Builders of small assembly and handling machines need a compact air-driven rotary table. It swings a gripper or fixture to and fro between two set angles. It sits on a machine plate, often with one end against a frame, so the air connections and the angle setting must be reachable from the other end. Some builders pipe from the sides instead. Under air, the table must stand without free play at each end of its swing. The tool's wires or a thin tube pass through the centre. The builder supplies the valve, meter-out throttles and round 4 mm magnetic switches, which fit from outside.

We plan 10,000 a year at a works cost of at most €45. The maker is a pneumatics firm with general machining, sheet-metal work and assembly. It buys forgings, castings, sintered parts, profiles, mouldings, gear cutting, heat treatment, coating and catalogue parts.

| Need | Target or limit |
|---|---|
| Swing | 190°, adjustable down to 0 |
| Torque | 0.89 N m at 0.5 MPa, 1.25 N m at 0.7 MPa |
| Fastest swing | 90° in 0.2 s with 0.0002 kg m²; stops take 0.007 J |
| Table loads, one at a time | 78 N radial, 78 N down (7.9 kg), 74 N pull, 2.4 N m tilt |
| Air | filtered, unlubricated, 0.1 to 0.7 MPa; proof 1.0 MPa |
| Ports | M5, ISO 16030 |
| Surroundings | 0 to 60 °C |
| Size without air fittings | 125 long, 65 wide, 55 high (mm) |
| Mass | 600 g |
| Centre passage | at least 4 mm |
| Base | two screws 60 mm apart, M6 from above or M8 from below; 15 H9 recess; 3 mm pin 19 mm from centre |
| Housing top | four M5 on 60 x 27 mm |
| Tool face | eight M5 on a 32 mm circle; 20 H9 recess; slot for 3 mm pin at radius 16 mm |

---

**Torque without play**

The torque sets the size. Allowing 10% for friction, 0.89 N m at 0.5 MPa means 0.99 N m ideal. A vane on an 8 mm shaft, 15 mm wide, would do it at a radius of about 17 mm, so it fits. But its seal has corners, its shaft needs pressure seals, and its adjustable stops would need a separate ring outside. Round pistons seal better and can meet a screw directly, so I choose a rack and pinion.

One rack would need a 21 mm bore. It would load the pinion sideways with about 247 N at 0.7 MPa, and leave the tooth play in the table. I allow 0.1 mm at the pitch line, which on a 5.6 mm radius is 1°. Two racks on opposite sides balance their side loads during the swing. At each end one piston rests on its stop while the other still pushes, and that takes up the play.

With two pistons, area times pitch radius must be 990 mm³. A 12 mm bore needs a radius of 8.75 mm and a 29 mm stroke. That adds about 10 mm to both piston and travel, and the unit would pass 125 mm. A 20 mm bore needs a radius of 3.15 mm, which leaves about half a millimetre of metal round a 4 mm passage. A 15 mm bore suits 5.6 mm: 2 x 88.4 N x 5.6 mm = 0.99 N m, and 190° takes 18.6 mm.

The pinion has 14 teeth of module 0.8. I shift it by half a module, which avoids undercut and sinks the racks into the round pistons. The rack tips are then 5.3 mm wide; unshifted they would be 2.4 mm. At 0.7 MPa each mesh carries 124 N on 7 mm of width. At the rolling line the contact stress is √(F·E*/(π·b·R)) = √(132 x 110,000/(π x 7 x 1.92)), about 590 MPa. That is close to what cold-drawn 303 stainless takes. I keep 303 because it turns freely, resists wet air and doesn't short-circuit the switch magnet. The pinion, whose few teeth work hardest, is case-hardened 16MnCr5.

**Carrying the table**

The pinion stands between the pistons in a 6804 bearing above and a 688 below, with centres 24 mm apart. Tilt of 2.4 N m puts 100 N on each. A 78 N side load at mid-table height puts 122 N on the upper one and 44 N on the lower. At an end stop the moving rack and the stopped one load the pinion the same way, with 247 N at gear height: 103 N on the upper bearing and 144 N on the lower. Added to the worst table load, that makes 225 N and 244 N. Static ratings are roughly 2 kN and 0.5 kN. The upper bearing alone takes thrust; the journal slides in the lower one, so the pinion lifts out for service.

The table's spigot and the pinion's head share the upper bearing's bore, which centres one on the other. The spigot stops 0.3 mm short of the head, so six M3 screws clamp the inner ring between two shoulders. Their grip carries the torque, and a 2 mm pin could do so alone: 1.25 N m at 7.75 mm is 161 N, or 51 MPa in shear. A retainer ring clamps the outer ring in the same way, its flange 0.2 mm off the body. A 5 mm hole runs through table and pinion.

**Setting the ends**

Two M8 x 1 bolts face the pistons through one cover. One turn moves an end by 10.2°, and each bolt can screw in 9.3 mm, to mid-swing, with its lock nut still fully on the thread. The end must not creep, so the piston lands on the bolt's steel rim. A TPU pad, in a cup 5.6 mm deep, stands 0.8 mm proud of it. Stopping 0.007 J in that distance takes 9 N on average. The pad can't absorb the full air thrust as well, so the soft landing depends on the host's meter-out throttles.

The bolts sit 2.5 mm off the bore axes, inward and down. This opens a crescent up to 3.9 mm wide beside each bolt's boss, on the side where the air arrives.

**Air from one end**

For both pistons to push on every stroke, each port must feed the near end of one bore and the far end of the other. Passages of 3 mm run along the body to the plain cover, where they cross over. A separate channel plate would make simple grooves possible, but adds a plate and a second gasket. I drill the cover instead: a 2 mm upright from each passage, then a 3 mm cross drilling to the opposite chamber. The two cross drillings slope 5°, one up and one down, and pass 2.3 mm apart. Staked steel balls close the four mouths. At 44 mm/s a piston draws 7.8 cm³/s, so air moves at only 2.5 m/s in each 2 mm upright.

The stop cover has M5 ports in its end and sides; plugs close the pair not used.

**Making it for the price**

The body is extruded 6063-T6. One profile gives bores, passages and switch slots along 73 mm, which leaves the reaming and the machining of ends, top and base. A die casting would need draft in the bores and could leak through its pores. In steel the body's 73 cm³ alone would weigh about 570 g. Hard anodising gives the bores their running surface.

The covers have blind chambers, lightening pockets and screw pockets, so A380 die casting suits them; milling all this from plate at 10,000 a year would work against the €45. Retainer and table are turned from 6061-T6, and the bolts are cold headed with rolled threads. Gaskets and lip seals are moulded nitrile, and the split wear rings acetal. Bearings, screws, balls, pin, magnets, push nuts, lock nuts, seal washers and port plugs are bought.

The seals' heels stay 10.4 mm from the pinion's axis, and the relief round the gear window ends at 9.2 mm. Only each piston's leading seal crosses it, at assembly, when its ramps guide the lip. At full travel a wear ring does run over the relief, but the teeth push the piston toward the sound wall opposite.

**Assembly and service**

The lower bearing is pressed in first. The dressed pistons slide into a gauge that holds their depth and roll by flats on their noses. The pinion, with the upper bearing on it, then drops between the racks. Retainer, plain cover, stop cover, pin and table follow, then bolts, washers, nuts, plugs and name plate. There is no wiring; switches slide into the side slots past notches in the covers.

**Check against the brief**

- Swing and adjustment: met, 190° down to 0.
- Torque: to be tested; it needs 90% efficiency.
- Speed and 0.007 J: to be tested with throttles. At steady speed the stated inertia brings 0.0062 J.
- Free play at the ends: to be tested. The preload is one piston's, about 0.5 N m at 0.5 MPa before friction. Between the ends there can be 1° of play.
- Table loads: met on static bearing load, with 225 N on the upper bearing's 2 kN and 244 N on the lower one's 0.5 kN; the 78 N down, which comes separately, rests on the upper one alone. Stiffness to be tested.
- Air range: to be tested, as is the 1.0 MPa proof. At 0.1 MPa the two pistons press with only 35 N, or 32 N after 10% for friction. A pad 0.5 mm proud, made to take 0.01 J, would need 2 x 0.01/0.0005 = 40 N to go flush, so the end could creep. The pads therefore stand 0.8 mm proud and are 6.4 mm long, with a section of 9.4 mm². In TPU of about 85 Shore A, at roughly 20 MPa, they go flush at 20 x 9.4 x 0.8/6.4 = 24 N. That takes 24 x 0.0008/2 = 0.0096 J and leaves a quarter of the 32 N in hand. TPU stiffens in the cold and softens in the heat, so the grade has to be found by test, at 0 °C and at 60 °C: it must go flush below 32 N, yet not below the 2 x 0.007/0.0008 = 17.5 N that 0.007 J needs. The thinnest pressurised body wall, 1.1 mm beside the mounting holes, sees about 7.5 x 1.0/1.1 = 7 MPa.
- 0 to 60 °C: to be tested.
- Size: met, 112 x 55 x 47 mm with bolts and plugs.
- Mass: met, 530 g.
- Centre passage: met, 5 mm.
- Ports: M5 threads met; sealing to be tested with the fittings, as the cover's edges and switch notches leave as little as 4 mm of flat round a port's axis.
- Base: met, holes 60 mm apart for M6 from above or M8 from below, a 15 H9 recess and a 3 mm pin slot 19 mm from centre.
- Housing top: met, four M5 on 60 x 27 mm.
- Tool face: met, eight M5 on a 32 mm circle, a 20 H9 recess and a 3 mm slot at radius 16 mm.
- Switches: the 4.3 mm slots take the 4 mm bodies; whether the magnets trip them reliably is to be tested.
- Access from one end: met, ports and bolts are all in the stop cover.
- Cost: not costed; parts, machining and assembly must be priced against the €45 before release. The extrusion, die castings, headed bolts and catalogue parts serve it.

Two weak spots stay open. The unhardened racks work near their limit, so wear decides the life. An endurance run at 0.7 MPa on unlubricated air must show how long they and the greased seals last; if the racks wear too fast, they need a harder non-magnetic steel. The accessory threads pass 0.5 mm from the upper cover screws' threads, though no pressure stands there. If that wall gives way when both screws are tightened in a trial, the cover screws must move. A third is a danger that the table itself doesn't cure: with the air vented, nothing holds it, and on an upright plate an off-centre tool could swing down onto a hand. The instructions packed with each table therefore tell the builder to balance the tool there, or to hold it mechanically whenever the air is off. Builders have yet to be asked whether they can; if not, the table needs a brake.

design.py (build123d, millimetres) builds the pieces and their assembly, and ends with product, the parts list, where each made piece names the folder of its shop programs. Its other words: bodies: what moves as one, the first standing still; joins: how the copies of a body hold; joints: a tree, each at 0 in the pose drawn; flexible: thin and springy; stops: copies that meet at the end of a range; couples: gears, screws, belts and cables; order: each copy with the way it comes from, and how far; show: about six seconds of the product at work; stands: false if it is held, hung or bolted down; mounted: what a wall, door or bench holds; set: formed after fitting; bends: pressed aside as the other moves; carries: the load of its use; yearly: how many are made in a year; spec: the ratings, loads, sizes and flows of such a product; drives: what moves each axis; tools: tool points with their payload. Part 1 of 2:

FILE: design.py
"""Pneumatic rotary table, size 10: two 15 mm rack pistons swing a hollow pinion and its table through 190 degrees."""

import math

from build123d import *


# Threads: pitch and tap drill
PITCH = {3: 0.5, 4: 0.7, 5: 0.8, 8: 1.25}
TAP_DRILL = {3: 2.5, 4: 3.3, 5: 4.2, 8: 6.8}
DRILL_POINT = 140
EDGE = 0.3  # broken edges and small lead-ins
LEAD_IN = 0.5

# Body
BODY_L, BODY_W, BODY_H = 73, 50, 34
BODY_CHAMFER = 1.2
BORE_D, BORE_Y, BORE_Z = 15, 12, 15.5
BORE_LEAD_R, BORE_LEAD_L = 0.4, 0.7  # 30 degree lead-in for the lip seals
WINDOW_RELIEF, WINDOW_HALF, WINDOW_RAMP = 0.8, 7.8, 30  # keeps a passing seal's lip off the gear window's edge, and ramps it back into the bore
PASSAGE_D, PASSAGE_Y, PASSAGE_Z = 3, 20, 29  # carries air to the plain cover, 2.5 clear of the accessory threads and the bearing seat
SWITCH_D, SWITCH_MOUTH, SWITCH_Y, SWITCH_ZS = 4.3, 3.2, 22.5, (9, 22)  # C-slots for round 4 mm cylinder switches (D-M9, D-A9)
RELIEF_MOUTH, RELIEF_FLOOR, RELIEF_DEPTH, RELIEF_R = 6.4, 4.4, 2.2, 1
MOUNT_X, MOUNT_D, MOUNT_CBORE_D, MOUNT_CBORE_DEPTH = 30, 6.8, 11, 6.5  # for ISO 4762 M6 from above
MOUNT_M, MOUNT_THREAD_L = 8, 12  # or M8 from below
ACCESSORY_M, ACCESSORY_Y, ACCESSORY_THREAD_L, ACCESSORY_DRILL_L = 5, 13.5, 7, 8.5
PILOT_D = 15  # H9 locating recess in the base
SLOT_W, SLOT_L, SLOT_DEPTH = 3, 5, 3.5  # H9 locating slots for 3 mm ISO 2338 pins
BASE_SLOT_X = 19

# Bearings and their seats
UPPER_BORE, UPPER_OD, UPPER_W, UPPER_Z = 20, 32, 7, 26  # 6804
LOWER_BORE, LOWER_OD, LOWER_W, LOWER_Z = 8, 16, 5, 3  # 688 with C3 clearance
UPPER_RACE, LOWER_RACE = (23.8, 24.3), (10.6, 10.9)  # inner ring outside, outer ring inside
LOWER_SEAT_D, CAVITY_D = 15.99, 17  # N7 seat, gear cavity
CAVITY_Z = LOWER_Z + LOWER_W
SHOULDER_Z = CAVITY_Z + 0.3  # the journal slides in the lower bearing and its shoulder stands clear: only the upper one locates the pinion
HEAD_ROOM_D, HEAD_ROOM_Z = 28, 24

# Covers
COVER_T, COVER_CORNER, COVER_EDGE = 9.5, 0.9, 0.5
DRAFT, POCKET_DRAFT, CORE_DRAFT = 1.5, 3, 8
NOTCH_W, NOTCH_Y = 4.6, 22.7
COVER_M, COVER_SCREW_L, COVER_HOLE_D, COVER_THREAD_L, COVER_DRILL_L = 4, 12, 4.5, 8.5, 10
TOP_SCREW, LOW_SCREW = (8.5, 30.3), (17.5, 4)  # across, up
POCKET_W, POCKET_FLOOR = 7.5, 4.8
CHAMBER_D, STOP_CHAMBER_DEPTH, PLAIN_CHAMBER_DEPTH, CORE_R = 13.8, 2.5, 1.2, 0.6  # cored end of each air chamber
BOSS_D, CRESCENT_R = 11, 1.2  # round each adjusting bolt
CORE_DEPTH = 6
STOP_CORES = ((4, 20, 5, 0), (10.5, 6, 5, 0), (20.5, 6, 5, 0), (28.5, 7, 6.5, 0))  # height, length, width, turn
PLAIN_CORES = ((4, 20, 5, 0), (26.8, 10, 7, 90))  # clear of the cross drillings
WEB_CORE_L, WEB_CORE_W = 22, 4  # over the cross drillings, so only as deep as the chambers
GASKET_W, GASKET_T, GROOVE_W, GROOVE_DEPTH = 1, 1.5, 1.5, 1.2  # squeezed 20%
GASKET_BORE_R, GASKET_PASSAGE_R, GASKET_NECK_R, GASKET_BLEND_R = 8.5, 3, 2.5, 1.5  # centre line

# Air ways in the covers
AIR_D, AIR_Y = 2, 17.8  # the end ports and the plain cover's upright drillings lie this far out
PORT_M, PORT_THREAD_L, PORT_DRILL_L = 5, 4.8, 6.1  # ISO 16030 M5 x 0.8 ports for push-in fittings
SIDE_PORT_PLANE, SIDE_PORT_Y, SIDE_PORT_Z = 5, 24.5, 28.5  # the same ports, for piping from the sides
SIDE_PORT_SPOT_D, SIDE_PORT_THREAD_L, SIDE_PORT_DRILL_L = 9, 4.7, 6  # the ISO 16030 port face takes a fitting's seal and clears the plug's corners
PLUG_AF, PLUG_HEAD_H, PLUG_L, PLUG_SLOT = 7, 2.5, 4, 1  # shuts the pair of ports that isn't used
PLUG_GASKET_D, PLUG_GASKET_T, PLUG_GASKET_SQUEEZE = 7, 0.6, 0.1
CHANNEL_START, CHANNEL_DEPTH = (13, 21), 2  # joins each port to the bore beside it
INLET_DEPTH, INLET_DRAFT = 5.5, 4.5  # cored, from each passage to its upright drilling
DRILLING_PLANE = COVER_T / 2
DROP_BALL_D, CROSS_D, CROSS_BALL_D = 2.5, 3, 3.5
BALL_GRIP, BALL_SUNK = 0.05, 0.75  # press fit; the centre lies this share of the radius under the staked floor
SPOT_D, SPOT_DEPTH = 5.3, 0.9
CROSS_OFFSET, CROSS_SLOPE, CROSS_L = 0.5, 5, 33.3  # the near one rises and the far one dips, so they run side by side 2.3 apart
OUTLET_AT, OUTLET_L, OUTLET_W, OUTLET_DEPTH = 36, 9, 4.6, 6.6  # cored in each chamber's floor, along the cross drilling that ends in it
LABEL_W, LABEL_H, LABEL_T, LABEL_R, LABEL_Z = 27, 18, 0.1, 1, 16.3

# Gearing
MODULE, TEETH, SHIFT, PRESSURE_ANGLE, BACKLASH = 0.8, 14, 0.5, 20, 0.05  # the shift sinks the racks to where the pistons are wider
PITCH_R = MODULE * TEETH / 2
TIP_R = PITCH_R + MODULE * (1 + SHIFT)
ROOT_R = TIP_R - 2.25 * MODULE
RACK_PITCH = math.pi * MODULE
RACK_LINE = BORE_Y - PITCH_R - SHIFT * MODULE  # from the piston's axis
RACK_GAPS = 11
MM_PER_DEGREE = math.radians(PITCH_R)

# Pinion
THROUGH_D = 5
GEAR_Z0, GEAR_Z1, NECK_D, NECK_R = 10, 21, 9.2, 0.6
FLANGE_D, FLANGE_Z, JOINT_Z = 23, 24.5, 29.5
JOURNAL_END_Z, JOURNAL_D, HEAD_D = 3.5, 7.99, 20.01  # the journal is g6 and slides, the head is k5
PIN_D, PIN_L, PIN_R, PIN_ANGLE, PIN_HOLE_D, PIN_HOLE_L = 2, 6, 7.75, 30, 2.02, 3.6

# Rack piston, measured from the middle of its rack
PISTON_D, PISTON_NOSE, PISTON_TAIL, RACK_HALF = 14.6, 26.5, 24, 14.5  # with its bolt out, a nose meets the stop cover before the other stub meets the plain one
SETTING_FLAT, SETTING_FLAT_L = 5.8, 2.5  # on the nose, parallel to the rack: the timing gauge holds the piston by it
WEAR_AT, WEAR_GROOVE_W, WEAR_GROOVE_D = 16, 2.7, 12.8
WEAR_OD, WEAR_W, WEAR_GAP = 14.9, 2.5, 1.2  # 0.1 of play in the bore
SEAL_AT, SEAL_GROOVE_W, SEAL_GROOVE_D = 19.7, 3.2, 10.2
SEAL_W, SEAL_HEEL, SEAL_HEEL_D, SEAL_LIP, SEAL_LIP_AT, SEAL_SQUEEZE = 2.8, 1.3, 14.7, 0.9, 2.4, 0.3  # the lips are squeezed 20%
STUB_D, STUB_L = 5, 3.5
MAGNET_D, MAGNET_BORE, MAGNET_T = 11, 5.1, 2
PUSH_NUT_D, PUSH_NUT_T, PUSH_NUT_H = 10, 0.25, 0.9

# Retainer
RETAINER_D, RETAINER_TOP = 46, BODY_H + 4.5  # h9 register
RETAINER_NIP = 0.2  # the flange stands off the body, so the spigot clamps even a ring that is 0.12 narrow (ISO 492)
RETAINER_Z = BODY_H + RETAINER_NIP
RETAINER_H = RETAINER_TOP - RETAINER_Z
RETAINER_SPIGOT_L = RETAINER_Z - UPPER_Z - UPPER_W
RETAINER_BORE = 28
SLIP = 0.03  # play of a spigot in its seat
RETAINER_M, RETAINER_SCREW_L, RETAINER_SCREW_R, RETAINER_THREAD_L, RETAINER_DRILL_L = 3, 8, 19, 7.2, 8.5
RETAINER_CBORE_D, RETAINER_CBORE_DEPTH = 6, 2.5
M3_CLEAR = 3.4
INDEX_D, INDEX_DEPTH = 1.5, 0.3

# Table
TABLE_D, TABLE_T, TABLE_TOP, TABLE_CHAMFER = 45, 8, 47, 0.6
TOOL_M, TOOL_HOLES, TOOL_R, TOOL_CSINK_D = 5, 8, 16, 5.6
RECESS_D, RECESS_DEPTH = 20, 4.5  # H9 centring recess for the tooling
WELL_D, WELL_DEPTH = 18.8, 8
TABLE_NIP = 0.3  # the spigot stands off the pinion, so the screws clamp the inner ring between the two shoulders
SPIGOT_Z = JOINT_Z + TABLE_NIP
TABLE_PIN_HOLE_D = 2.05  # the pin keys the table to the pinion
TABLE_M, TABLE_SCREWS, TABLE_SCREW_R, TABLE_SCREW_L = 3, 6, 6.25, 14
SCALE_SECTORS, TICK_DEPTH, TICK_ANGLE = 8, 0.2, 60
TICKS = [(0, 4.2)] + [(s * a, 2) for a in (2, 4, 6, 8) for s in (-1, 1)] + [(s * a, 3) for a in (10, 15, 20) for s in (-1, 1)]  # degrees, length

# Stops
BOLT_M, BOLT_PITCH, BOLT_L, BOLT_Y, BOLT_Z = 8, 1, 30, 10.5, 13.5
BOLT_CHAMFER, BOLT_KEY, BOLT_SOCKET_L = 0.7, 4, 4.5  # for a 4 mm ISO 2936 key
CUP_D, CUP_L, CUP_GROOVE_D, CUP_GROOVE_W = 4, 5.6, 4.8, 1  # the pad's seat in the bolt's tip, undercut at its floor; its rim is the end stop
PAD_D, PAD_VENT_D, PAD_PROUD = 3.7, 1.3, 0.8  # squeezed 12% when the piston lands on the rim
PAD_BEAD_D, PAD_BEAD_L = 4.6, 0.95  # snaps into the undercut
WASHER_D, WASHER_BORE, WASHER_T, WASHER_SQUEEZE = 15, 10.5, 1.6, 0.15
LIP_BORE, LIP_TIP = 6.6, 0.4  # under the thread's root of 6.77
NUT_AF, NUT_H, NUT_FLANGE_D, NUT_FLANGE_T = 12, 7, 14.5, 1.5

# Swing, as the angle of the table's locating slot from +x
SWING, TABLE_ANGLE = 190, 31
MID_ANGLE = 90  # at mid-stroke
SWING_RANGE = [MID_ANGLE - SWING / 2 - TABLE_ANGLE, MID_ANGLE + SWING / 2 - TABLE_ANGLE]
PISTON_X = (TABLE_ANGLE - MID_ANGLE) * MM_PER_DEGREE
STROKE = SWING * MM_PER_DEGREE
STOP_X = -PISTON_NOSE - STROKE / 2

SIDES = (-1, 1)
BORES, PASSAGES, PORTS, BOLTS, CHANNEL_STARTS = (
    [(s * across, up) for s in SIDES] for across, up in ((BORE_Y, BORE_Z), (PASSAGE_Y, PASSAGE_Z), (AIR_Y, PASSAGE_Z), (BOLT_Y, BOLT_Z), CHANNEL_START))
COVER_SCREWS = [(s * across, up) for across, up in (TOP_SCREW, LOW_SCREW) for s in SIDES]
MOUNT_HOLES = [(s * MOUNT_X, 0) for s in SIDES]
ACCESSORY_HOLES = [(s * MOUNT_X, t * ACCESSORY_Y) for s in SIDES for t in SIDES]
SIDE_FACE = BODY_W / 2 - DRILLING_PLANE * math.tan(math.radians(DRAFT))
TOP_FACE = BODY_H - DRILLING_PLANE * math.tan(math.radians(DRAFT))
UP, DOWN = (Align.CENTER, Align.CENTER, Align.MIN), (Align.CENTER, Align.CENTER, Align.MAX)


def polar(radius, angle):
    return radius * math.cos(math.radians(angle)), radius * math.sin(math.radians(angle))


TOOL_POINTS = [polar(TOOL_R, (k + 0.5) * 360 / TOOL_HOLES) for k in range(TOOL_HOLES)]
TABLE_SCREW_POINTS = [polar(TABLE_SCREW_R, k * 360 / TABLE_SCREWS) for k in range(TABLE_SCREWS)]
RETAINER_SCREW_POINTS = [polar(RETAINER_SCREW_R, 45 + 90 * k) for k in range(4)]
INDEX_POINTS = [polar(RETAINER_D / 2 + INDEX_D / 2 - INDEX_DEPTH, 90 * k) for k in range(4)]
PIN_POINT = polar(PIN_R, PIN_ANGLE)

# Plugged drillings of the plain cover: a point on the face, the way out, and the sizes
CROSS_RISE = CROSS_OFFSET + (SIDE_FACE - AIR_Y) * math.tan(math.radians(CROSS_SLOPE))
DROPS = [{"at": (s * AIR_Y, TOP_FACE), "out": (0, 1), "d": AIR_D, "depth": TOP_FACE - BORE_Z + s * CROSS_RISE, "ball": DROP_BALL_D} for s in SIDES]
CROSSES = [{"at": (s * SIDE_FACE, BORE_Z - s * CROSS_OFFSET), "out": polar(s, CROSS_SLOPE), "d": CROSS_D, "depth": CROSS_L, "ball": CROSS_BALL_D} for s in SIDES]


def point_length(d):
    return d / 2 / math.tan(math.radians(DRILL_POINT / 2))


def turned(profile):
    """A solid of revolution about z from (radius, z) corners."""
    with BuildPart() as part:
        with BuildSketch(Plane.XZ) as section:
            with BuildLine():
                Polyline(*profile, close=True)
            make_face()
        revolve(section.sketch, Axis.Z)
    return part.part


def drilled(d, depth):
    """The room of a blind hole, down from z = 0, with the drill's point."""
    return turned([(0, 1), (d / 2, 1), (d / 2, -depth), (0, -depth - point_length(d))])


def tapped(m, thread_l, drill_l, csink=EDGE):
    """The room of a countersunk blind thread, down from z = 0."""
    r, core = m / 2, TAP_DRILL[m] / 2
    return turned([(0, 1), (r + csink, 1), (r + csink, 0), (r, -csink), (r, -thread_l), (core, -thread_l), (core, -drill_l), (0, -drill_l - point_length(2 * core))])


def rims(part, z, *diameters):
    """The circular edges of these diameters at height z."""
    return [e for e in part.edges().filter_by(GeomType.CIRCLE) if abs(e.arc_center.Z - z) < 1e-4 and abs(e.normal().Z) > 0.99 and any(abs(2 * e.radius - d) < 1e-4 for d in diameters)]


def body_section(bore_d=BORE_D):
    """The extruded profile: x across, y up."""
    with BuildSketch() as section:
        Rectangle(BODY_W, BODY_H, align=(Align.CENTER, Align.MIN))
        chamfer(section.vertices(), BODY_CHAMFER)
        for s in SIDES:
            face, floor = s * BODY_W / 2, s * (BODY_W / 2 - RELIEF_DEPTH)
            with BuildLine():
                Polyline((face, BORE_Z - RELIEF_MOUTH / 2), (floor, BORE_Z - RELIEF_FLOOR / 2), (floor, BORE_Z + RELIEF_FLOOR / 2), (face, BORE_Z + RELIEF_MOUTH / 2), close=True)
            make_face(mode=Mode.SUBTRACT)
            fillet([v for v in section.vertices() if abs(v.X - floor) < 1e-4], RELIEF_R)
            with Locations(*[(s * SWITCH_Y, z) for z in SWITCH_ZS]):
                Circle(SWITCH_D / 2, mode=Mode.SUBTRACT)
            with Locations(*[(face, z) for z in SWITCH_ZS]):
                Rectangle(2 * (BODY_W / 2 - SWITCH_Y), SWITCH_MOUTH, mode=Mode.SUBTRACT)
            with Locations((s * BORE_Y, BORE_Z)):
                Circle(bore_d / 2, mode=Mode.SUBTRACT)
            with Locations((s * PASSAGE_Y, PASSAGE_Z)):
                Circle(PASSAGE_D / 2, mode=Mode.SUBTRACT)
    return section.sketch


def end_plane(side):
    """An end face of the body: x across, y up, z outward."""
    return Plane((side * BODY_L / 2, 0, 0), x_dir=(0, side, 0), z_dir=(side, 0, 0))


def make_body():
    section = body_section()
    gear_well = turned([
        (0, 0), (PILOT_D / 2 + LEAD_IN, 0), (PILOT_D / 2, LEAD_IN), (PILOT_D / 2, LOWER_Z), (LOWER_SEAT_D / 2, LOWER_Z),
        (LOWER_SEAT_D / 2, CAVITY_Z - EDGE), (LOWER_SEAT_D / 2 + EDGE, CAVITY_Z), (CAVITY_D / 2, CAVITY_Z), (CAVITY_D / 2, HEAD_ROOM_Z), (HEAD_ROOM_D / 2, HEAD_ROOM_Z),
        (HEAD_ROOM_D / 2, UPPER_Z), (UPPER_OD / 2, UPPER_Z), (UPPER_OD / 2, BODY_H - EDGE), (UPPER_OD / 2 + EDGE, BODY_H), (0, BODY_H)])
    bore_lead = turned([(0, 0), (BORE_D / 2 + BORE_LEAD_R, 0), (BORE_D / 2 - BORE_LEAD_R, -2 * BORE_LEAD_L), (0, -2 * BORE_LEAD_L)])
    ramp_end = WINDOW_HALF + 2 * WINDOW_RELIEF / math.tan(math.radians(WINDOW_RAMP))
    window_relief = turned([(0, -ramp_end), (BORE_D / 2 - 2 * WINDOW_RELIEF, -ramp_end), (BORE_D / 2, -WINDOW_HALF), (BORE_D / 2, WINDOW_HALF), (BORE_D / 2 - 2 * WINDOW_RELIEF, ramp_end), (0, ramp_end)])
    base_thread = turned([(0, 0), (MOUNT_M / 2 + EDGE, 0), (MOUNT_M / 2, EDGE), (MOUNT_M / 2, MOUNT_THREAD_L), (0, MOUNT_THREAD_L)])
    cover_thread = tapped(COVER_M, COVER_THREAD_L, COVER_DRILL_L)
    accessory_thread = tapped(ACCESSORY_M, ACCESSORY_THREAD_L, ACCESSORY_DRILL_L)
    retainer_thread = tapped(RETAINER_M, RETAINER_THREAD_L, RETAINER_DRILL_L)
    with BuildPart() as body:
        with BuildSketch(Plane.YZ):
            add(section)
        extrude(amount=BODY_L / 2, both=True)
        add(gear_well, mode=Mode.SUBTRACT)
        for side in SIDES:
            with Locations(Plane((0, side * (BORE_Y - WINDOW_RELIEF), BORE_Z), x_dir=(0, side, 0), z_dir=(1, 0, 0))):
                add(window_relief, mode=Mode.SUBTRACT)
            with Locations(end_plane(side)):
                with Locations(*BORES):
                    add(bore_lead, mode=Mode.SUBTRACT)
                with Locations(*COVER_SCREWS):
                    add(cover_thread, mode=Mode.SUBTRACT)
        with Locations((0, 0, BODY_H)):
            with Locations(*MOUNT_HOLES):
                CounterBoreHole(MOUNT_D / 2, MOUNT_CBORE_D / 2, MOUNT_CBORE_DEPTH)
            with Locations(*ACCESSORY_HOLES):
                add(accessory_thread, mode=Mode.SUBTRACT)
            with Locations(*RETAINER_SCREW_POINTS):
                add(retainer_thread, mode=Mode.SUBTRACT)
        with Locations(*MOUNT_HOLES):
            add(base_thread, mode=Mode.SUBTRACT)
        with BuildSketch():
            with Locations((BASE_SLOT_X, 0)):
                SlotOverall(SLOT_L, SLOT_W)
        extrude(amount=SLOT_DEPTH, mode=Mode.SUBTRACT)
    return body.part


def cored(outline, depth, draft=CORE_DRAFT):
    """The room that a core leaves above z = 0, drafted and with a rounded floor."""
    with BuildPart() as core:
        extrude(outline, depth, dir=(0, 0, 1), taper=draft)
        fillet(core.edges().group_by(Axis.Z)[-1], CORE_R)
    return core.part


def cover_blank(lightening):
    """What the two castings share: x across, y up, the sealing face at z = 0."""
    cores = []
    for up, length, width, turn in lightening:
        with BuildSketch() as outline:
            with Locations((0, up)):
                SlotOverall(length, width, rotation=turn)
        cores.append(cored(outline.sketch, CORE_DEPTH))
    with BuildPart() as cover:
        with BuildSketch() as outline:
            Rectangle(BODY_W, BODY_H, align=(Align.CENTER, Align.MIN))
            chamfer(outline.vertices(), COVER_CORNER)
            with Locations(*[(s * BODY_W / 2, z) for s in SIDES for z in SWITCH_ZS]):
                SlotCenterToCenter(2 * (BODY_W / 2 - NOTCH_Y), NOTCH_W, mode=Mode.SUBTRACT)
        extrude(amount=COVER_T, taper=DRAFT)
        chamfer(cover.faces().sort_by(Axis.Z)[-1].edges(), COVER_EDGE)
        for across, up in COVER_SCREWS:
            with BuildSketch(Plane.XY.offset(COVER_T)):
                with Locations((across, up + math.copysign(POCKET_W / 2, up - BORE_Z))):
                    SlotCenterToCenter(POCKET_W, POCKET_W + 2 * (COVER_T - POCKET_FLOOR) * math.tan(math.radians(POCKET_DRAFT)), rotation=90)
            extrude(amount=POCKET_FLOOR - COVER_T, taper=POCKET_DRAFT, mode=Mode.SUBTRACT)
        add(cores, mode=Mode.SUBTRACT)
    return cover.part


def plain_casting():
    with BuildSketch() as chambers:
        with Locations(*BORES):
            Circle(CHAMBER_D / 2)
        with Locations((0, BORE_Z)):
            SlotOverall(WEB_CORE_L, WEB_CORE_W, rotation=90)
    with BuildSketch() as inlets:
        for drop, passage in zip(PORTS, PASSAGES):
            SlotCenterPoint((Vector(drop) + Vector(passage)) / 2, passage, PASSAGE_D)
    with BuildSketch() as outlets:
        with Locations(*[Vector(way["at"]) - Vector(way["out"]) * OUTLET_AT for way in CROSSES]):
            SlotOverall(OUTLET_L, OUTLET_W, rotation=CROSS_SLOPE)
    blank = cover_blank(PLAIN_CORES)
    cores = [cored(chambers.sketch, PLAIN_CHAMBER_DEPTH), cored(inlets.sketch, INLET_DEPTH, INLET_DRAFT), cored(outlets.sketch, OUTLET_DEPTH)]
    with BuildPart() as cover:
        add(blank)
        add(cores, mode=Mode.SUBTRACT)
    return cover.part


def stop_casting():
    """Each chamber is a crescent round a boss, so that the bolt's thread runs through the whole cover."""
    with BuildSketch() as chambers:
        with Locations(*BORES):
            Circle(CHAMBER_D / 2)
        with Locations(*BOLTS):
            Circle(BOSS_D / 2, mode=Mode.SUBTRACT)
        fillet([v for v in chambers.vertices() if any(abs(math.dist((v.X, v.Y), a) - CHAMBER_D / 2) + abs(math.dist((v.X, v.Y), b) - BOSS_D / 2) < 1e-4 for a, b in zip(BORES, BOLTS))], CRESCENT_R)
    blank, cores = cover_blank(STOP_CORES), cored(chambers.sketch, STOP_CHAMBER_DEPTH)
    with BuildPart() as cover:
        add(blank)
        add(cores, mode=Mode.SUBTRACT)
    return cover.part


def gasket_loops(ported, grow=0.0):
    """What the gasket's centre line encloses, grown all round. Under the stop cover each bore shares its loop with a passage."""
    with BuildSketch() as loops:
        with Locations(*BORES):
            Circle(GASKET_BORE_R + grow)
        starts, radius = (CHANNEL_STARTS, GASKET_NECK_R) if ported else (PORTS, GASKET_PASSAGE_R)
        for start, passage in zip(starts, PASSAGES):
            SlotCenterPoint((Vector(start) + Vector(passage)) / 2, passage, 2 * (radius + grow))
        if ported:
            necks = [v for v in loops.vertices() if BORE_Z + GASKET_BORE_R / 2 < v.Y < BORE_Z + GASKET_BORE_R + grow + 1e-3]
            fillet(necks, GASKET_BLEND_R - grow)
    return loops.sketch


def gasket_links(ported):
    """The straight cords that tie the loops into one gasket, as pairs of ends."""
    links = [(Vector(GASKET_BORE_R - BORE_Y, BORE_Z), Vector(BORE_Y - GASKET_BORE_R, BORE_Z))]
    for s in () if ported else SIDES:
        bore, inlet = Vector(s * BORE_Y, BORE_Z), Vector(s * AIR_Y, PASSAGE_Z)
        way = (inlet - bore).normalized()
        links.append((bore + way * GASKET_BORE_R, inlet - way * GASKET_PASSAGE_R))
    return links


def gasket_band(ported, width):
    outer, inner = gasket_loops(ported, width / 2), gasket_loops(ported, -width / 2)
    with BuildSketch() as band:
        add(outer)
        add(inner, mode=Mode.SUBTRACT)
        for a, b in gasket_links(ported):
            with Locations((a + b) / 2):
                Rectangle((b - a).length, width, rotation=math.degrees(math.atan2(b.Y - a.Y, b.X - a.X)))
    return band.sketch


def drilling_plane(way):
    return Plane((*way["at"], DRILLING_PLANE), z_dir=(*way["out"], 0))


def side_port_plane(side):
    """The spot face of a side port on the stop cover, z outward."""
    return Plane((side * SIDE_PORT_Y, SIDE_PORT_Z, SIDE_PORT_PLANE), x_dir=(0, 0, 1), z_dir=(side, 0, 0))


def ball_seat(way):
    """Depths under the face: the floor before staking, the ball's centre, and the step that the ball is pressed onto."""
    r = way["ball"] / 2
    centre = SPOT_DEPTH + BALL_SUNK * r
    lip = (math.sqrt(2) - BALL_SUNK) * r
    lip_volume = math.pi * (r - lip) ** 2 * (2 * r + lip) / 3
    return SPOT_DEPTH - lip_volume / (math.pi * (SPOT_D ** 2 / 4 - r ** 2)), centre, centre + math.sqrt(r ** 2 - way["d"] ** 2 / 4)


def plugged_drilling(way, staked):
    """The room of a drilling with its ball seat. Staking sinks the spot face and closes a 45 degree lip over the ball."""
    floor, centre, step = ball_seat(way)
    seat, r, apex = (way["ball"] - BALL_GRIP) / 2, way["d"] / 2, math.sqrt(2) * way["ball"] / 2 - centre
    mouth = [(SPOT_D / 2, -SPOT_DEPTH), (apex + SPOT_DEPTH, -SPOT_DEPTH), (seat, apex - seat)] if staked else [(SPOT_D / 2, -floor), (seat, -floor)]
    return turned([(0, 1), (SPOT_D / 2, 1), *mouth, (seat, -step), (r, -step), (r, -way["depth"]), (0, -way["depth"] - point_length(way["d"]))])


def make_plain_cover(staked=True):
    casting, groove = plain_casting(), gasket_band(False, GROOVE_W)
    drillings = [(way, plugged_drilling(way, staked)) for way in DROPS + CROSSES]
    with BuildPart() as cover:
        add(casting)
        extrude(groove, GROOVE_DEPTH, dir=(0, 0, 1), mode=Mode.SUBTRACT)
        with Locations(*COVER_SCREWS):
            Cylinder(COVER_HOLE_D / 2, COVER_T, align=UP, mode=Mode.SUBTRACT)
        # The two air ways cross over: down from each passage, then across to the opposite bore
        for way, room in drillings:
            with Locations(drilling_plane(way)):
                add(room, mode=Mode.SUBTRACT)
    return cover.part


def make_stop_cover():
    """Each side port runs into the end port beside it; a drilling facing the passage takes the air of both."""
    casting, groove = stop_casting(), gasket_band(True, GROOVE_W)
    end_port, side_port = tapped(PORT_M, PORT_THREAD_L, PORT_DRILL_L), tapped(PORT_M, SIDE_PORT_THREAD_L, SIDE_PORT_DRILL_L)
    with BuildPart() as cover:
        add(casting)
        extrude(groove, GROOVE_DEPTH, dir=(0, 0, 1), mode=Mode.SUBTRACT)
        with Locations(*COVER_SCREWS):
            Cylinder(COVER_HOLE_D / 2, COVER_T, align=UP, mode=Mode.SUBTRACT)
        with BuildSketch():
            for start, passage in zip(CHANNEL_STARTS, PASSAGES):
                SlotCenterPoint((Vector(start) + Vector(passage)) / 2, passage, AIR_D)
        extrude(amount=CHANNEL_DEPTH, mode=Mode.SUBTRACT)
        with Locations(*PASSAGES):
            Cylinder(AIR_D / 2, SIDE_PORT_PLANE, align=UP, mode=Mode.SUBTRACT)
        with Locations((0, 0, COVER_T)):
            with Locations(*PORTS):
                add(end_port, mode=Mode.SUBTRACT)
            with Locations(*BOLTS):
                CounterSinkHole(BOLT_M / 2, BOLT_M / 2 + EDGE, counter_sink_angle=90)
        with Locations(*[side_port_plane(side) for side in SIDES]):
            Cylinder(SIDE_PORT_SPOT_D / 2, BODY_W / 2 - SIDE_PORT_Y, align=UP, mode=Mode.SUBTRACT)
            add(side_port, mode=Mode.SUBTRACT)
    return cover.part


def make_gasket(ported):
    band = gasket_band(ported, GASKET_W)
    with BuildPart() as gasket:
        extrude(band, GASKET_T, dir=(0, 0, 1))
    return gasket.part


def make_plain_gasket():
    return make_gasket(False)


def make_stop_gasket():
    return make_gasket(True)


def make_name_plate():
    with BuildPart() as plate:
        with BuildSketch():
            RectangleRounded(LABEL_W, LABEL_H, LABEL_R)
        extrude(amount=LABEL_T)
    return plate.part


def make_rack_piston():
    """Its axis is z, with the magnet's stub on top; the teeth face +x."""
    flank = math.tan(math.radians(PRESSURE_ANGLE))
    half_gap = (RACK_PITCH / 2 + BACKLASH) / 2
    tip, root = RACK_LINE + MODULE, RACK_LINE - 1.25 * MODULE
    with BuildPart() as piston:
        with Locations((0, 0, -PISTON_NOSE)):
            Cylinder(PISTON_D / 2, PISTON_NOSE + PISTON_TAIL, align=UP)
        chamfer(rims(piston, -PISTON_NOSE, PISTON_D), 2 * LEAD_IN)
        chamfer(rims(piston, PISTON_TAIL, PISTON_D), LEAD_IN)
        with Locations((0, 0, PISTON_TAIL)):
            Cylinder(STUB_D / 2, STUB_L, align=UP)
        chamfer(rims(piston, PISTON_TAIL + STUB_L, STUB_D), EDGE)
        with BuildSketch(Plane.XZ):
            for at, width, floor in ((WEAR_AT, WEAR_GROOVE_W, WEAR_GROOVE_D), (SEAL_AT, SEAL_GROOVE_W, SEAL_GROOVE_D)):
                with Locations(*[(floor / 2, s * (at + width / 2)) for s in SIDES]):
                    Rectangle(PISTON_D / 2, width, align=(Align.MIN, Align.CENTER))
        revolve(axis=Axis.Z, mode=Mode.SUBTRACT)
        with BuildSketch(Plane.XZ):
            with Locations((tip, 0)):
                Rectangle(MODULE, 2 * RACK_HALF, align=(Align.MIN, Align.CENTER))
            with Locations((SETTING_FLAT, -PISTON_NOSE)):
                Rectangle(PISTON_D / 2, SETTING_FLAT_L, align=(Align.MIN, Align.MIN))
            with GridLocations(0, RACK_PITCH, 1, RACK_GAPS):
                narrow, wide = half_gap - 1.25 * MODULE * flank, half_gap + MODULE * flank
                Polygon((root, -narrow), (tip, -wide), (tip, wide), (root, narrow), align=None)
        extrude(amount=PISTON_D / 2, both=True, mode=Mode.SUBTRACT)
    return piston.part


def make_piston_seal():
    """A U-cup at its free size, heel on z = 0; pressure from above spreads its lips."""
    inner, outer = SEAL_GROOVE_D / 2 - SEAL_SQUEEZE, BORE_D / 2 + SEAL_SQUEEZE
    middle = (inner + outer) / 2
    with BuildPart() as seal:
        with BuildSketch(Plane.XZ):
            Polygon((SEAL_GROOVE_D / 2, 0), (SEAL_HEEL_D / 2, 0), (outer, SEAL_LIP_AT), (outer - EDGE, SEAL_W), (outer - SEAL_LIP, SEAL_W),
                    (middle + EDGE / 2, SEAL_HEEL), (middle - EDGE, SEAL_HEEL), (inner + SEAL_LIP, SEAL_W), (inner + EDGE, SEAL_W), (inner, SEAL_LIP_AT), align=None)
        revolve(axis=Axis.Z)
    return seal.part


def make_wear_ring():
    with BuildPart() as ring:
        with BuildSketch():
            Circle(WEAR_OD / 2)
            Circle(WEAR_GROOVE_D / 2, mode=Mode.SUBTRACT)
            Rectangle(WEAR_OD, WEAR_GAP, align=(Align.MIN, Align.CENTER), mode=Mode.SUBTRACT)
        extrude(amount=WEAR_W)
    return ring.part


def gear_section():
    """The pinion's involute teeth, the first one on +x."""
    angle = math.radians(PRESSURE_ANGLE)
    base_r = PITCH_R * math.cos(angle)
    at_base = (RACK_PITCH / 2 + 2 * SHIFT * MODULE * math.tan(angle) - BACKLASH) / (2 * PITCH_R) + math.tan(angle) - angle
    rolls = [math.sqrt((TIP_R / base_r) ** 2 - 1) * k / 5 for k in range(6)]
    flank = [polar(base_r * math.hypot(1, t), math.degrees(at_base - t + math.atan(t))) for t in rolls]
    other = [(x, -y) for x, y in flank]
    foot = polar(ROOT_R - EDGE, math.degrees(at_base))
    with BuildSketch() as tooth:
        with BuildLine():
            Spline(*other)
            ThreePointArc(other[-1], (TIP_R, 0), flank[-1])
            Spline(*flank)
            Polyline(flank[0], foot, (foot[0], -foot[1]), other[0])
        make_face()
    with BuildSketch() as gear:
        Circle(ROOT_R)
        with PolarLocations(0, TEETH):
            add(tooth.sketch)
        fillet([v for v in gear.vertices() if abs(math.hypot(v.X, v.Y) - ROOT_R) < 1e-4], 0.3 * MODULE)
    return gear.sketch


def make_pinion():
    """Drawn at its height in the body."""
    teeth = gear_section()
    gear_blank = turned([(0, GEAR_Z0), (TIP_R - LEAD_IN, GEAR_Z0), (TIP_R + EDGE, GEAR_Z0 + LEAD_IN + EDGE), (TIP_R + EDGE, GEAR_Z1), (0, GEAR_Z1)])
    shaft = turned([
        (0, JOURNAL_END_Z), (JOURNAL_D / 2, JOURNAL_END_Z), (JOURNAL_D / 2, SHOULDER_Z), (NECK_D / 2, SHOULDER_Z), (NECK_D / 2, FLANGE_Z), (FLANGE_D / 2, FLANGE_Z),
        (FLANGE_D / 2, UPPER_Z), (HEAD_D / 2, UPPER_Z), (HEAD_D / 2, JOINT_Z), (0, JOINT_Z)])
    pin_hole = drilled(PIN_HOLE_D, PIN_HOLE_L)
    with BuildPart() as pinion:
        with BuildSketch(Plane.XY.offset(GEAR_Z0)):
            add(teeth)
        extrude(amount=GEAR_Z1 - GEAR_Z0)
        add(gear_blank, mode=Mode.INTERSECT)
        add(shaft)
        chamfer(rims(pinion, JOURNAL_END_Z, JOURNAL_D) + rims(pinion, JOINT_Z, HEAD_D), EDGE)
        fillet(rims(pinion, FLANGE_Z, NECK_D), NECK_R)
        with Locations((0, 0, JOINT_Z)):
            Hole(THROUGH_D / 2)
            with Locations(*TABLE_SCREW_POINTS):
                Cylinder(TABLE_M / 2, JOINT_Z - FLANGE_Z + NECK_R, align=DOWN, mode=Mode.SUBTRACT)
            with Locations(PIN_POINT):
                add(pin_hole, mode=Mode.SUBTRACT)
        chamfer(rims(pinion, JOINT_Z, TABLE_M, PIN_HOLE_D) + rims(pinion, JOURNAL_END_Z, THROUGH_D), EDGE)
    return pinion.part


def make_retainer():
    """Its flange's underside is z = 0; the spigot under it clamps the upper bearing's outer ring."""
    with BuildPart() as ring:
        Cylinder(RETAINER_D / 2, RETAINER_H, align=UP)
        Cylinder((UPPER_OD - SLIP) / 2, RETAINER_SPIGOT_L, align=DOWN)
        with Locations((0, 0, RETAINER_H)):
            Hole(RETAINER_BORE / 2)
        chamfer(rims(ring, RETAINER_H, RETAINER_D), LEAD_IN)
        chamfer(rims(ring, RETAINER_H, RETAINER_BORE) + rims(ring, -RETAINER_SPIGOT_L, UPPER_OD - SLIP), EDGE)
        with Locations(*[(*at, RETAINER_H) for at in RETAINER_SCREW_POINTS]):
            CounterBoreHole(M3_CLEAR / 2, RETAINER_CBORE_D / 2, RETAINER_CBORE_DEPTH)
        with Locations(*INDEX_POINTS):
            Cylinder(INDEX_D / 2, RETAINER_H, align=UP, mode=Mode.SUBTRACT)
    return ring.part


def make_table():
    """Its face is z = 0, with the locating slot on +x."""
    shoulder, spigot_end = UPPER_Z + UPPER_W - TABLE_TOP, SPIGOT_Z - TABLE_TOP
    tick_half = 2 * TICK_DEPTH * math.tan(math.radians(TICK_ANGLE / 2))
    pin_hole = drilled(TABLE_PIN_HOLE_D, PIN_HOLE_L)
    with BuildPart() as sector:
        for angle, length in TICKS:
            x, y = polar(TABLE_D / 2 - TICK_DEPTH, angle)
            with BuildSketch(Plane.XY.offset(-TABLE_T)):
                Polygon((x, y), (x + 2 * TICK_DEPTH, y - tick_half), (x + 2 * TICK_DEPTH, y + tick_half), align=None)
            extrude(amount=length)
    with BuildPart() as table:
        Cylinder(TABLE_D / 2, TABLE_T, align=DOWN)
        Cylinder(FLANGE_D / 2, -shoulder, align=DOWN)
        Cylinder((UPPER_BORE - SLIP) / 2, -spigot_end, align=DOWN)
        CounterBoreHole(THROUGH_D / 2, WELL_D / 2, WELL_DEPTH)
        Hole(RECESS_D / 2, RECESS_DEPTH)
        chamfer(rims(table, 0, TABLE_D), TABLE_CHAMFER)
        chamfer(rims(table, 0, RECESS_D) + rims(table, -TABLE_T, TABLE_D) + rims(table, spigot_end, UPPER_BORE - SLIP) + rims(table, -WELL_DEPTH, THROUGH_D), EDGE)
        with Locations(*TOOL_POINTS):
            CounterSinkHole(TOOL_M / 2, TOOL_CSINK_D / 2, TABLE_T, counter_sink_angle=90)
        with Locations(*[(*at, -WELL_DEPTH) for at in TABLE_SCREW_POINTS]):
            Cylinder(M3_CLEAR / 2, -spigot_end, align=DOWN, mode=Mode.SUBTRACT)
        with BuildSketch():
            with Locations((TOOL_R, 0)):
                SlotOverall(SLOT_L, SLOT_W)
        extrude(amount=-SLOT_DEPTH, mode=Mode.SUBTRACT)
        chamfer([e for e in table.edges(Select.LAST) if abs(e.center().Z) < 1e-4], EDGE)
        with Locations(Plane((*PIN_POINT, spigot_end), z_dir=(0, 0, -1))):
            add(pin_hole, mode=Mode.SUBTRACT)
        chamfer(rims(table, spigot_end, TABLE_PIN_HOLE_D), EDGE)
        with PolarLocations(0, SCALE_SECTORS):
            add(sector.part, mode=Mode.SUBTRACT)
    return table.part


def make_adjusting_bolt():
    """Its tip is z = 0, its socket on top."""
    cup = turned([(0, 0), (CUP_D / 2 + EDGE, 0), (CUP_D / 2, EDGE), (CUP_D / 2, CUP_L - CUP_GROOVE_W), (CUP_GROOVE_D / 2, CUP_L - CUP_GROOVE_W), (CUP_GROOVE_D / 2, CUP_L), (0, CUP_L)])
    with BuildPart() as bolt:
        Cylinder(BOLT_M / 2, BOLT_L, align=UP)
        chamfer(bolt.edges().filter_by(GeomType.CIRCLE), BOLT_CHAMFER)
        add(cup, mode=Mode.SUBTRACT)
        with BuildSketch(Plane.XY.offset(BOLT_L)):
            RegularPolygon(BOLT_KEY / 2, 6, major_radius=False)
        extrude(amount=-BOLT_SOCKET_L, mode=Mode.SUBTRACT)
    return bolt.part


def make_cushion_pad():
    """Its back is z = 0, on the floor of the bolt's cup. The hole lets the air out as it goes in, and gives the rubber room."""
    length = CUP_L + PAD_PROUD
    with BuildPart() as pad:
        with BuildSketch(Plane.XZ):
            Polygon((PAD_VENT_D / 2, 0), (PAD_VENT_D / 2, -length), (PAD_D / 2, -length), (PAD_D / 2, -PAD_BEAD_L),
                    (PAD_BEAD_D / 2, -PAD_BEAD_L), (PAD_BEAD_D / 2, EDGE - PAD_BEAD_L), (PAD_D / 2, 0), align=None)
        revolve(axis=Axis.Z)
        fillet(rims(pad, -length, PAD_D), EDGE)
    return pad.part


# Bought parts
def make_ring(bore, outside, width):
    with BuildPart() as ring:
        with BuildSketch():
            Circle(outside / 2)
            Circle(bore / 2, mode=Mode.SUBTRACT)
        extrude(amount=width)
    return ring.part


def make_cap_screw(m, length):
    """ISO 4762, with a straight knurl round its head."""
    head_d, key = {3: (5.5, 2.5), 4: (7, 3)}[m]
    grooves, groove_r, groove_depth = 24, 0.9, 0.05
    with BuildPart() as screw:
        Cylinder(head_d / 2, m, align=UP)
        Cylinder(m / 2, length, align=DOWN)
        fillet(rims(screw, m, head_d), m / 10)
        chamfer(rims(screw, -length, m), m / 10)
        with BuildSketch(Plane.XY.offset(m)):
            RegularPolygon(key / 2, 6, major_radius=False)
        extrude(amount=-0.55 * m, mode=Mode.SUBTRACT)
        with BuildSketch():
            with PolarLocations(head_d / 2 + groove_r - groove_depth, grooves):
                Circle(groove_r)
        extrude(amount=0.8 * m, mode=Mode.SUBTRACT)
    return screw.part


def make_retainer_screw():
    """ISO 7045 M3."""
    head_d, head_h, cross_l, cross_w = 5.6, 2.4, 3, 0.7
    with BuildPart() as screw:
        Cylinder(head_d / 2, head_h, align=UP)
        Cylinder(RETAINER_M / 2, RETAINER_SCREW_L, align=DOWN)
        fillet(rims(screw, head_h, head_d), head_h / 2)
        with BuildSketch(Plane.XY.offset(head_h)):
            Rectangle(cross_l, cross_w)
            Rectangle(cross_w, cross_l)
        extrude(amount=-head_h / 2, mode=Mode.SUBTRACT)
    return screw.part


def make_pin():
    with BuildPart() as pin:
        Cylinder(PIN_D / 2, PIN_L, align=UP)
        chamfer(pin.edges().filter_by(GeomType.CIRCLE), PIN_D / 10)
    return pin.part


def make_ball(d):
    with BuildPart() as ball:
        Sphere(d / 2)
    return ball.part


def make_push_nut():
    """A flat rim on z = 0, and a sprung cone that bites on the stub."""
    rim = (PUSH_NUT_D + STUB_D) / 4
    return turned([(PUSH_NUT_D / 2, 0), (PUSH_NUT_D / 2, PUSH_NUT_T), (rim, PUSH_NUT_T), (STUB_D / 2, PUSH_NUT_H), (STUB_D / 2, PUSH_NUT_H - PUSH_NUT_T), (rim, 0)])


def hexagon(across_flats, height):
    """A hexagon on z = 0 with its top corners chamfered at 30 degrees."""
    r = across_flats / 2
    face_r, outer_r = 0.95 * r, 1.2 * r
    envelope = turned([(0, 0), (outer_r, 0), (outer_r, height - (outer_r - face_r) * math.tan(math.radians(30))), (face_r, height), (0, height)])
    with BuildPart() as part:
        with BuildSketch():
            RegularPolygon(r, 6, major_radius=False)
        extrude(amount=height)
        add(envelope, mode=Mode.INTERSECT)
    return part.part


def make_lock_nut():
    flats = hexagon(NUT_AF, NUT_H)
    with BuildPart() as nut:
        Cylinder(NUT_FLANGE_D / 2, NUT_FLANGE_T, align=UP)
        chamfer(rims(nut, NUT_FLANGE_T, NUT_FLANGE_D), LEAD_IN)
        add(flats)
        with Locations((0, 0, NUT_H)):
            CounterSinkHole(BOLT_M / 2, BOLT_M / 2 + EDGE, counter_sink_angle=90)
    return nut.part


def make_washer_lip():
    """The nitrile bonded inside a seal washer, at its free size. Its lip reaches the thread's root; with the nut tight it fills the room between ring and thread."""
    half = [(LIP_BORE / 2, (WASHER_T - LIP_TIP) / 2), (BOLT_M / 2 + EDGE, -WASHER_SQUEEZE), (WASHER_BORE / 2 - LEAD_IN, -WASHER_SQUEEZE), (WASHER_BORE / 2, EDGE)]
    return turned(half + [(r, WASHER_T - z) for r, z in reversed(half)])


def make_port_plug():
    """Its head bears on the gasket at z = 0."""
    head = hexagon(PLUG_AF, PLUG_HEAD_H)
    with BuildPart() as plug:
        add(head)
        Cylinder(PORT_M / 2, PLUG_L, align=DOWN)
        chamfer(rims(plug, -PLUG_L, PORT_M), LEAD_IN)
        with BuildSketch(Plane.XY.offset(PLUG_HEAD_H)):
            Rectangle(PLUG_SLOT, 2 * PLUG_AF)
        extrude(amount=-PLUG_SLOT, mode=Mode.SUBTRACT)
    return plug.part

if __name__ == "__main__":
    stop_end, plain_end = (end_plane(side).location for side in SIDES)
    turning = Rot(0, 0, TABLE_ANGLE)
    pistons = [Plane((-s * PISTON_X, s * BORE_Y, BORE_Z), x_dir=(0, -s, 0), z_dir=(1, 0, 0)).location for s in SIDES]
    outward = [Rot(180, 0, 0), Rot(0, 0, 0)]
    bolts = [Plane((STOP_X, s * BOLT_Y, BOLT_Z), x_dir=(0, -1, 0), z_dir=(-1, 0, 0)).location for s in SIDES]
    washers = [stop_end * Pos(-s * BOLT_Y, BOLT_Z, COVER_T) for s in SIDES]
    drop_seats, cross_seats = ([plain_end * drilling_plane(way).location * Pos(0, 0, -ball_seat(way)[1]) for way in ways] for ways in (DROPS, CROSSES))
    plug_heads = [stop_end * side_port_plane(-s).location * Pos(0, 0, PLUG_GASKET_T - PLUG_GASKET_SQUEEZE) for s in SIDES]

    piston, seal, wear_ring = make_rack_piston(), make_piston_seal(), make_wear_ring()
    magnet, push_nut = make_ring(MAGNET_BORE, MAGNET_D, MAGNET_T), make_push_nut()
    bolt, pad, lock_nut = make_adjusting_bolt(), make_cushion_pad(), make_lock_nut()
    washer, washer_lip = make_ring(WASHER_BORE, WASHER_D, WASHER_T), make_washer_lip()
    cover_screw, table_screw, retainer_screw = make_cap_screw(COVER_M, COVER_SCREW_L), make_cap_screw(TABLE_M, TABLE_SCREW_L), make_retainer_screw()
    drop_ball, cross_ball = make_ball(DROP_BALL_D), make_ball(CROSS_BALL_D)
    plug, plug_gasket = make_port_plug(), make_ring(PORT_M, PLUG_GASKET_D, PLUG_GASKET_T)

    assembly = Compound(children=[
        make_body(),  # Body-1
        plain_end * make_plain_cover(),  # Plain cover-1
        stop_end * make_stop_cover(),  # Stop cover-1
        plain_end * Pos(0, 0, GROOVE_DEPTH - GASKET_T) * make_plain_gasket(),  # Plain gasket-1
        stop_end * Pos(0, 0, GROOVE_DEPTH - GASKET_T) * make_stop_gasket(),  # Stop gasket-1
        *[end * Pos(*at, POCKET_FLOOR) * cover_screw for end in (plain_end, stop_end) for at in COVER_SCREWS],  # Cover screw
        *[place * drop_ball for place in drop_seats],  # Top ball plug
        *[place * cross_ball for place in cross_seats],  # Side ball plug
        *[place * plug for place in plug_heads],  # Port plug
        *[place * Pos(0, 0, -PLUG_GASKET_T) * plug_gasket for place in plug_heads],  # Port plug gasket
        plain_end * Pos(0, LABEL_Z, COVER_T) * make_name_plate(),  # Name plate-1
        *[place * piston for place in pistons],  # Rack piston
        *[place * way * Pos(0, 0, SEAL_AT) * seal for place in pistons for way in outward],  # Piston seal
        *[place * way * Pos(0, 0, WEAR_AT + (WEAR_GROOVE_W - WEAR_W) / 2) * wear_ring for place in pistons for way in outward],  # Wear ring
        *[place * Pos(0, 0, PISTON_TAIL) * magnet for place in pistons],  # Magnet
        *[place * Pos(0, 0, PISTON_TAIL + MAGNET_T) * push_nut for place in pistons],  # Push nut
        Pos(0, 0, LOWER_Z) * make_ring(LOWER_RACE[1], LOWER_OD, LOWER_W),  # Lower bearing outer ring-1
        Pos(0, 0, LOWER_Z) * make_ring(LOWER_BORE, LOWER_RACE[0], LOWER_W),  # Lower bearing inner ring-1
        turning * make_pinion(),  # Pinion-1
        Pos(0, 0, UPPER_Z) * make_ring(UPPER_RACE[1], UPPER_OD, UPPER_W),  # Upper bearing outer ring-1
        Pos(0, 0, UPPER_Z) * make_ring(UPPER_BORE, UPPER_RACE[0], UPPER_W),  # Upper bearing inner ring-1
        Pos(0, 0, RETAINER_Z) * make_retainer(),  # Bearing retainer-1
        *[Pos(*at, RETAINER_TOP - RETAINER_CBORE_DEPTH) * retainer_screw for at in RETAINER_SCREW_POINTS],  # Retainer screw
        turning * Pos(*PIN_POINT, JOINT_Z - PIN_L / 2) * make_pin(),  # Parallel pin-1
        turning * Pos(0, 0, TABLE_TOP) * make_table(),  # Table-1
        *[turning * Pos(*at, TABLE_TOP - WELL_DEPTH) * table_screw for at in TABLE_SCREW_POINTS],  # Table screw
        *[place * bolt for place in bolts],  # Adjusting bolt
        *[place * Pos(0, 0, CUP_L) * pad for place in bolts],  # Cushion pad
        *[place * washer for place in washers],  # Seal washer
        *[place * washer_lip for place in washers],  # Seal washer lip
        *[place * Pos(0, 0, WASHER_T) * lock_nut for place in washers],  # Lock nut
    ])


def copies(name, *numbers):
    return [f"{name}-{n}" for n in numbers]


def piston_copies(n):
    return [f"Rack piston-{n}", f"Magnet-{n}", f"Push nut-{n}", *copies("Piston seal", 2 * n - 1, 2 * n), *copies("Wear ring", 2 * n - 1, 2 * n)]


def piston_steps(n):
    return [
        {"put": [f"Rack piston-{n}"]},
        {"put": [f"Magnet-{n}"], "from": [1, 0, 0], "travel": 10},
        {"put": [f"Push nut-{n}"], "from": [1, 0, 0], "travel": 10},
        {"put": [f"Wear ring-{2 * n - 1}"], "from": [-1, 0, 0], "travel": 15},  # sprung open at the split
        {"put": [f"Wear ring-{2 * n}"], "from": [1, 0, 0], "travel": 15},
        {"put": [f"Piston seal-{2 * n - 1}"], "from": [-1, 0, 0], "travel": 15},  # stretched on, lips outward
        {"put": [f"Piston seal-{2 * n}"], "from": [1, 0, 0], "travel": 15},
    ]


def stop_joints(n, side):
    """With its lock nut backed off, each turn of a bolt takes 10.2 degrees off its end of the swing, as far as mid-stroke."""
    turns = 360 * STROKE / 2 / BOLT_PITCH
    stand_out = BOLT_L - STOP_X - BODY_L / 2 - COVER_T - WASHER_T
    thread = {"type": "screw", "at": [-BODY_L / 2 - COVER_T, SIDES[n - 1] * BOLT_Y, BOLT_Z], "pitch": BOLT_PITCH}
    return [
        {"name": f"{side} stop", "on": "housing", "moves": f"{side} stop", "axis": [1, 0, 0], **thread, "range": [0, turns],  # for service it also screws right out
         "after": {"table": MID_ANGLE - TABLE_ANGLE, f"{side} nut": turns}, "holds_by": [f"Lock nut-{n}", f"Seal washer-{n}"]},
        {"name": f"{side} nut", "on": f"{side} stop", "moves": f"{side} nut", "axis": [-1, 0, 0], **thread, "range": [0, 360 * math.ceil(stand_out / BOLT_PITCH)], "comes_out": True},
    ]


def stop_steps(n):
    return [
        {"group": f"bolt {n}", "steps": [{"put": [f"Adjusting bolt-{n}"]}, {"put": [f"Cushion pad-{n}"], "from": [1, 0, 0], "travel": 8}]},
        {"put": [f"@bolt {n}"], "from": [-1, 0, 0], "travel": 20},
        {"put": [f"Seal washer-{n}", f"Seal washer lip-{n}"], "from": [-1, 0, 0], "travel": 25},
        {"put": [f"Lock nut-{n}"], "from": [-1, 0, 0], "travel": 25},
    ]


ABOVE, FROM_PLAIN_END, FROM_STOP_END = [0, 0, 1], [1, 0, 0], [-1, 0, 0]
SEAL_WASHER = "thread seal washer M8x1, steel with a bonded NBR lip"
PORT_PLUG = "slotted hexagon plug M5x0.8 with its captive gasket"

product = {
    "name": "Pneumatic rotary table, size 10",
    "yearly": 10000,
    "pieces": {
        "Body": {"folder": "body", "material": "aluminium 6063-T6", "finish": "anodised aluminium"},
        "Plain cover": {"folder": "plain_cover", "material": "aluminium A380", "finish": "#9a9a9a paint", "set": True},
        "Stop cover": {"folder": "stop_cover", "material": "aluminium A380", "finish": "#9a9a9a paint",
                       "threads": [{"male": False, "d": BOLT_M, "pitch": BOLT_PITCH, "from": [*at, COVER_T], "to": [*at, 0]} for at in BOLTS]},
        "Plain gasket": {"folder": "plain_gasket", "material": "rubber NBR", "finish": "black rubber"},
        "Stop gasket": {"folder": "stop_gasket", "material": "rubber NBR", "finish": "black rubber"},
        "Name plate": {"folder": "name_plate", "material": "PET", "finish": "#e4e4e4 plastic"},
        "Rack piston": {"folder": "rack_piston", "material": "stainless steel 303", "finish": "stainless steel"},  # cold drawn, about 240 HB, and not magnetic
        "Piston seal": {"folder": "piston_seal", "material": "rubber NBR", "finish": "black rubber"},
        "Wear ring": {"folder": "wear_ring", "material": "acetal (POM)", "finish": "white plastic", "flexible": True},
        "Pinion": {"folder": "pinion", "material": "case-hardening steel 16MnCr5", "finish": "blackened steel"},
        "Bearing retainer": {"folder": "retainer", "material": "aluminium 6061-T6", "finish": "anodised aluminium"},
        "Table": {"folder": "table", "material": "aluminium 6061-T6", "finish": "anodised aluminium",
                  "threads": [{"male": False, "d": TOOL_M, "pitch": PITCH[TOOL_M], "from": [*at, 0], "to": [*at, -TABLE_T]} for at in TOOL_POINTS]},
        "Adjusting bolt": {"folder": "adjusting_bolt", "material": "bolt steel 23MnB4", "finish": "zinc steel",
                           "threads": [{"male": True, "d": BOLT_M, "pitch": BOLT_PITCH, "from": [0, 0, 0], "to": [0, 0, BOLT_L]}]},
        "Cushion pad": {"folder": "cushion_pad", "material": "TPU", "finish": "black rubber"},  # about 85 Shore A, the grade to be found by test: it goes flush at 24 N, within the 32 N that the pistons give at 0.1 MPa; the bolt's rim bears the pistons' 250 N
        "Cover screw": {"bought": f"ISO4762 M{COVER_M}x{COVER_SCREW_L}", "finish": "stainless steel"},
        "Table screw": {"bought": f"ISO4762 M{TABLE_M}x{TABLE_SCREW_L}", "finish": "stainless steel"},  # with a thread-locking patch
        "Retainer screw": {"bought": f"ISO7045 M{RETAINER_M}x{RETAINER_SCREW_L}", "finish": "stainless steel"},  # with a thread-locking patch
        "Parallel pin": {"bought": f"ISO2338 {PIN_D}x{PIN_L}"},
        "Top ball plug": {"bought": f"BALL {DROP_BALL_D}"},
        "Side ball plug": {"bought": f"BALL {CROSS_BALL_D}"},
        "Port plug": {"bought": PORT_PLUG, "material": "steel", "finish": "zinc steel", "grams": 1.3,
                      "threads": [{"male": True, "d": PORT_M, "pitch": PITCH[PORT_M], "from": [0, 0, 0], "to": [0, 0, -PLUG_L]}]},
        "Port plug gasket": {"bought": PORT_PLUG, "material": "rubber NBR", "finish": "black rubber", "grams": 0.02},
        "Upper bearing outer ring": {"bought": "BEARING 6804"},
        "Upper bearing inner ring": {"bought": "BEARING 6804"},
        "Lower bearing outer ring": {"bought": "BEARING 688"},
        "Lower bearing inner ring": {"bought": "BEARING 688"},
        "Magnet": {"bought": "ring magnet 11 x 5.1 x 2, NdFeB, axially magnetised", "material": "steel", "finish": "nickel", "grams": 1.1},
        "Push nut": {"bought": "push nut, CS-type retaining clip for a 5 mm stud", "material": "stainless spring steel 301", "finish": "stainless steel", "grams": 0.12},
        "Seal washer": {"bought": SEAL_WASHER, "material": "steel", "finish": "brass", "grams": 1.2},
        "Seal washer lip": {"bought": SEAL_WASHER, "material": "rubber NBR", "finish": "black rubber", "grams": 0.1},
        "Lock nut": {"bought": "compact hexagon flange nut M8x1, 12 across flats", "material": "steel", "finish": "zinc steel", "grams": 4.6,
                     "threads": [{"male": False, "d": BOLT_M, "pitch": BOLT_PITCH, "from": [0, 0, 0], "to": [0, 0, NUT_H]}]},
    },
    "bodies": {
        "housing": ["Body-1"],
        "table": ["Table-1", "Pinion-1", "Parallel pin-1", "Upper bearing inner ring-1", "Lower bearing inner ring-1", *copies("Table screw", *range(1, TABLE_SCREWS + 1))],
        "near piston": piston_copies(1),
        "far piston": piston_copies(2),
        "near stop": ["Adjusting bolt-1", "Cushion pad-1"],
        "far stop": ["Adjusting bolt-2", "Cushion pad-2"],
        "near nut": ["Lock nut-1"],
        "far nut": ["Lock nut-2"],
    },
    "joins": [
        ["Lower bearing outer ring-1", "Body-1", "press"],
        ["Upper bearing inner ring-1", "Pinion-1", "press"],
        ["Name plate-1", "Plain cover-1", "glue"],  # self-adhesive
        *[["Plain cover-1", ball, join] for ball in copies("Top ball plug", 1, 2) + copies("Side ball plug", 1, 2) for join in ("press", "stake")],
        *[[f"Push nut-{n}", f"Rack piston-{n}", "clamp"] for n in (1, 2)],  # its sprung cone bites into the stub
        *[[f"Cushion pad-{n}", f"Adjusting bolt-{n}", "snap"] for n in (1, 2)],
    ],
    "joints": [
        {"name": "table", "type": "hinge", "on": "housing", "moves": "table", "at": [0, 0, TABLE_TOP], "axis": [0, 0, 1], "range": SWING_RANGE},
        {"name": "near piston", "type": "slide", "on": "housing", "moves": "near piston", "at": [PISTON_X, -BORE_Y, BORE_Z], "axis": [1, 0, 0], "range": [a * MM_PER_DEGREE for a in SWING_RANGE]},
        {"name": "far piston", "type": "slide", "on": "housing", "moves": "far piston", "at": [-PISTON_X, BORE_Y, BORE_Z], "axis": [-1, 0, 0], "range": [a * MM_PER_DEGREE for a in SWING_RANGE]},
        *stop_joints(1, "near"),
        *stop_joints(2, "far"),
    ],
    "couples": [
        {"follows": "near piston", "drive": "table", "ratio": MM_PER_DEGREE, "between": ["Rack piston-1", "Pinion-1"]},
        {"follows": "far piston", "drive": "table", "ratio": MM_PER_DEGREE, "between": ["Rack piston-2", "Pinion-1"]},
    ],
    "stops": [
        {"joint": "table", "at": SWING_RANGE[0], "between": ["Rack piston-1", "Adjusting bolt-1"]},
        {"joint": "table", "at": SWING_RANGE[1], "between": ["Rack piston-2", "Adjusting bolt-2"]},
    ],
    "bends": [[f"Cushion pad-{n}", f"Rack piston-{n}"] for n in (1, 2)],
    # Supply: air at 0.1 to 0.7 MPa from the host machine's 5/2 valve, through two M5 ports in the end or the sides, with meter-out throttles; there is no wiring.
    # The host's dump valve is the emergency stop; vented, the table is free, as it has no brake, so on an upright plate the instructions ask for a balanced tool or a mechanical hold.
    # Each piston gives 80 N at 0.5 MPa and 111 N at 0.7 MPa after friction; 44 mm/s is 90 degrees in 0.2 s.
    "drives": [{"joint": f"{side} piston", "by": ["Body-1", f"Rack piston-{n}"], "rated": 80, "peak": 111, "speed": 44, "brake": False} for n, side in ((1, "near"), (2, "far"))],
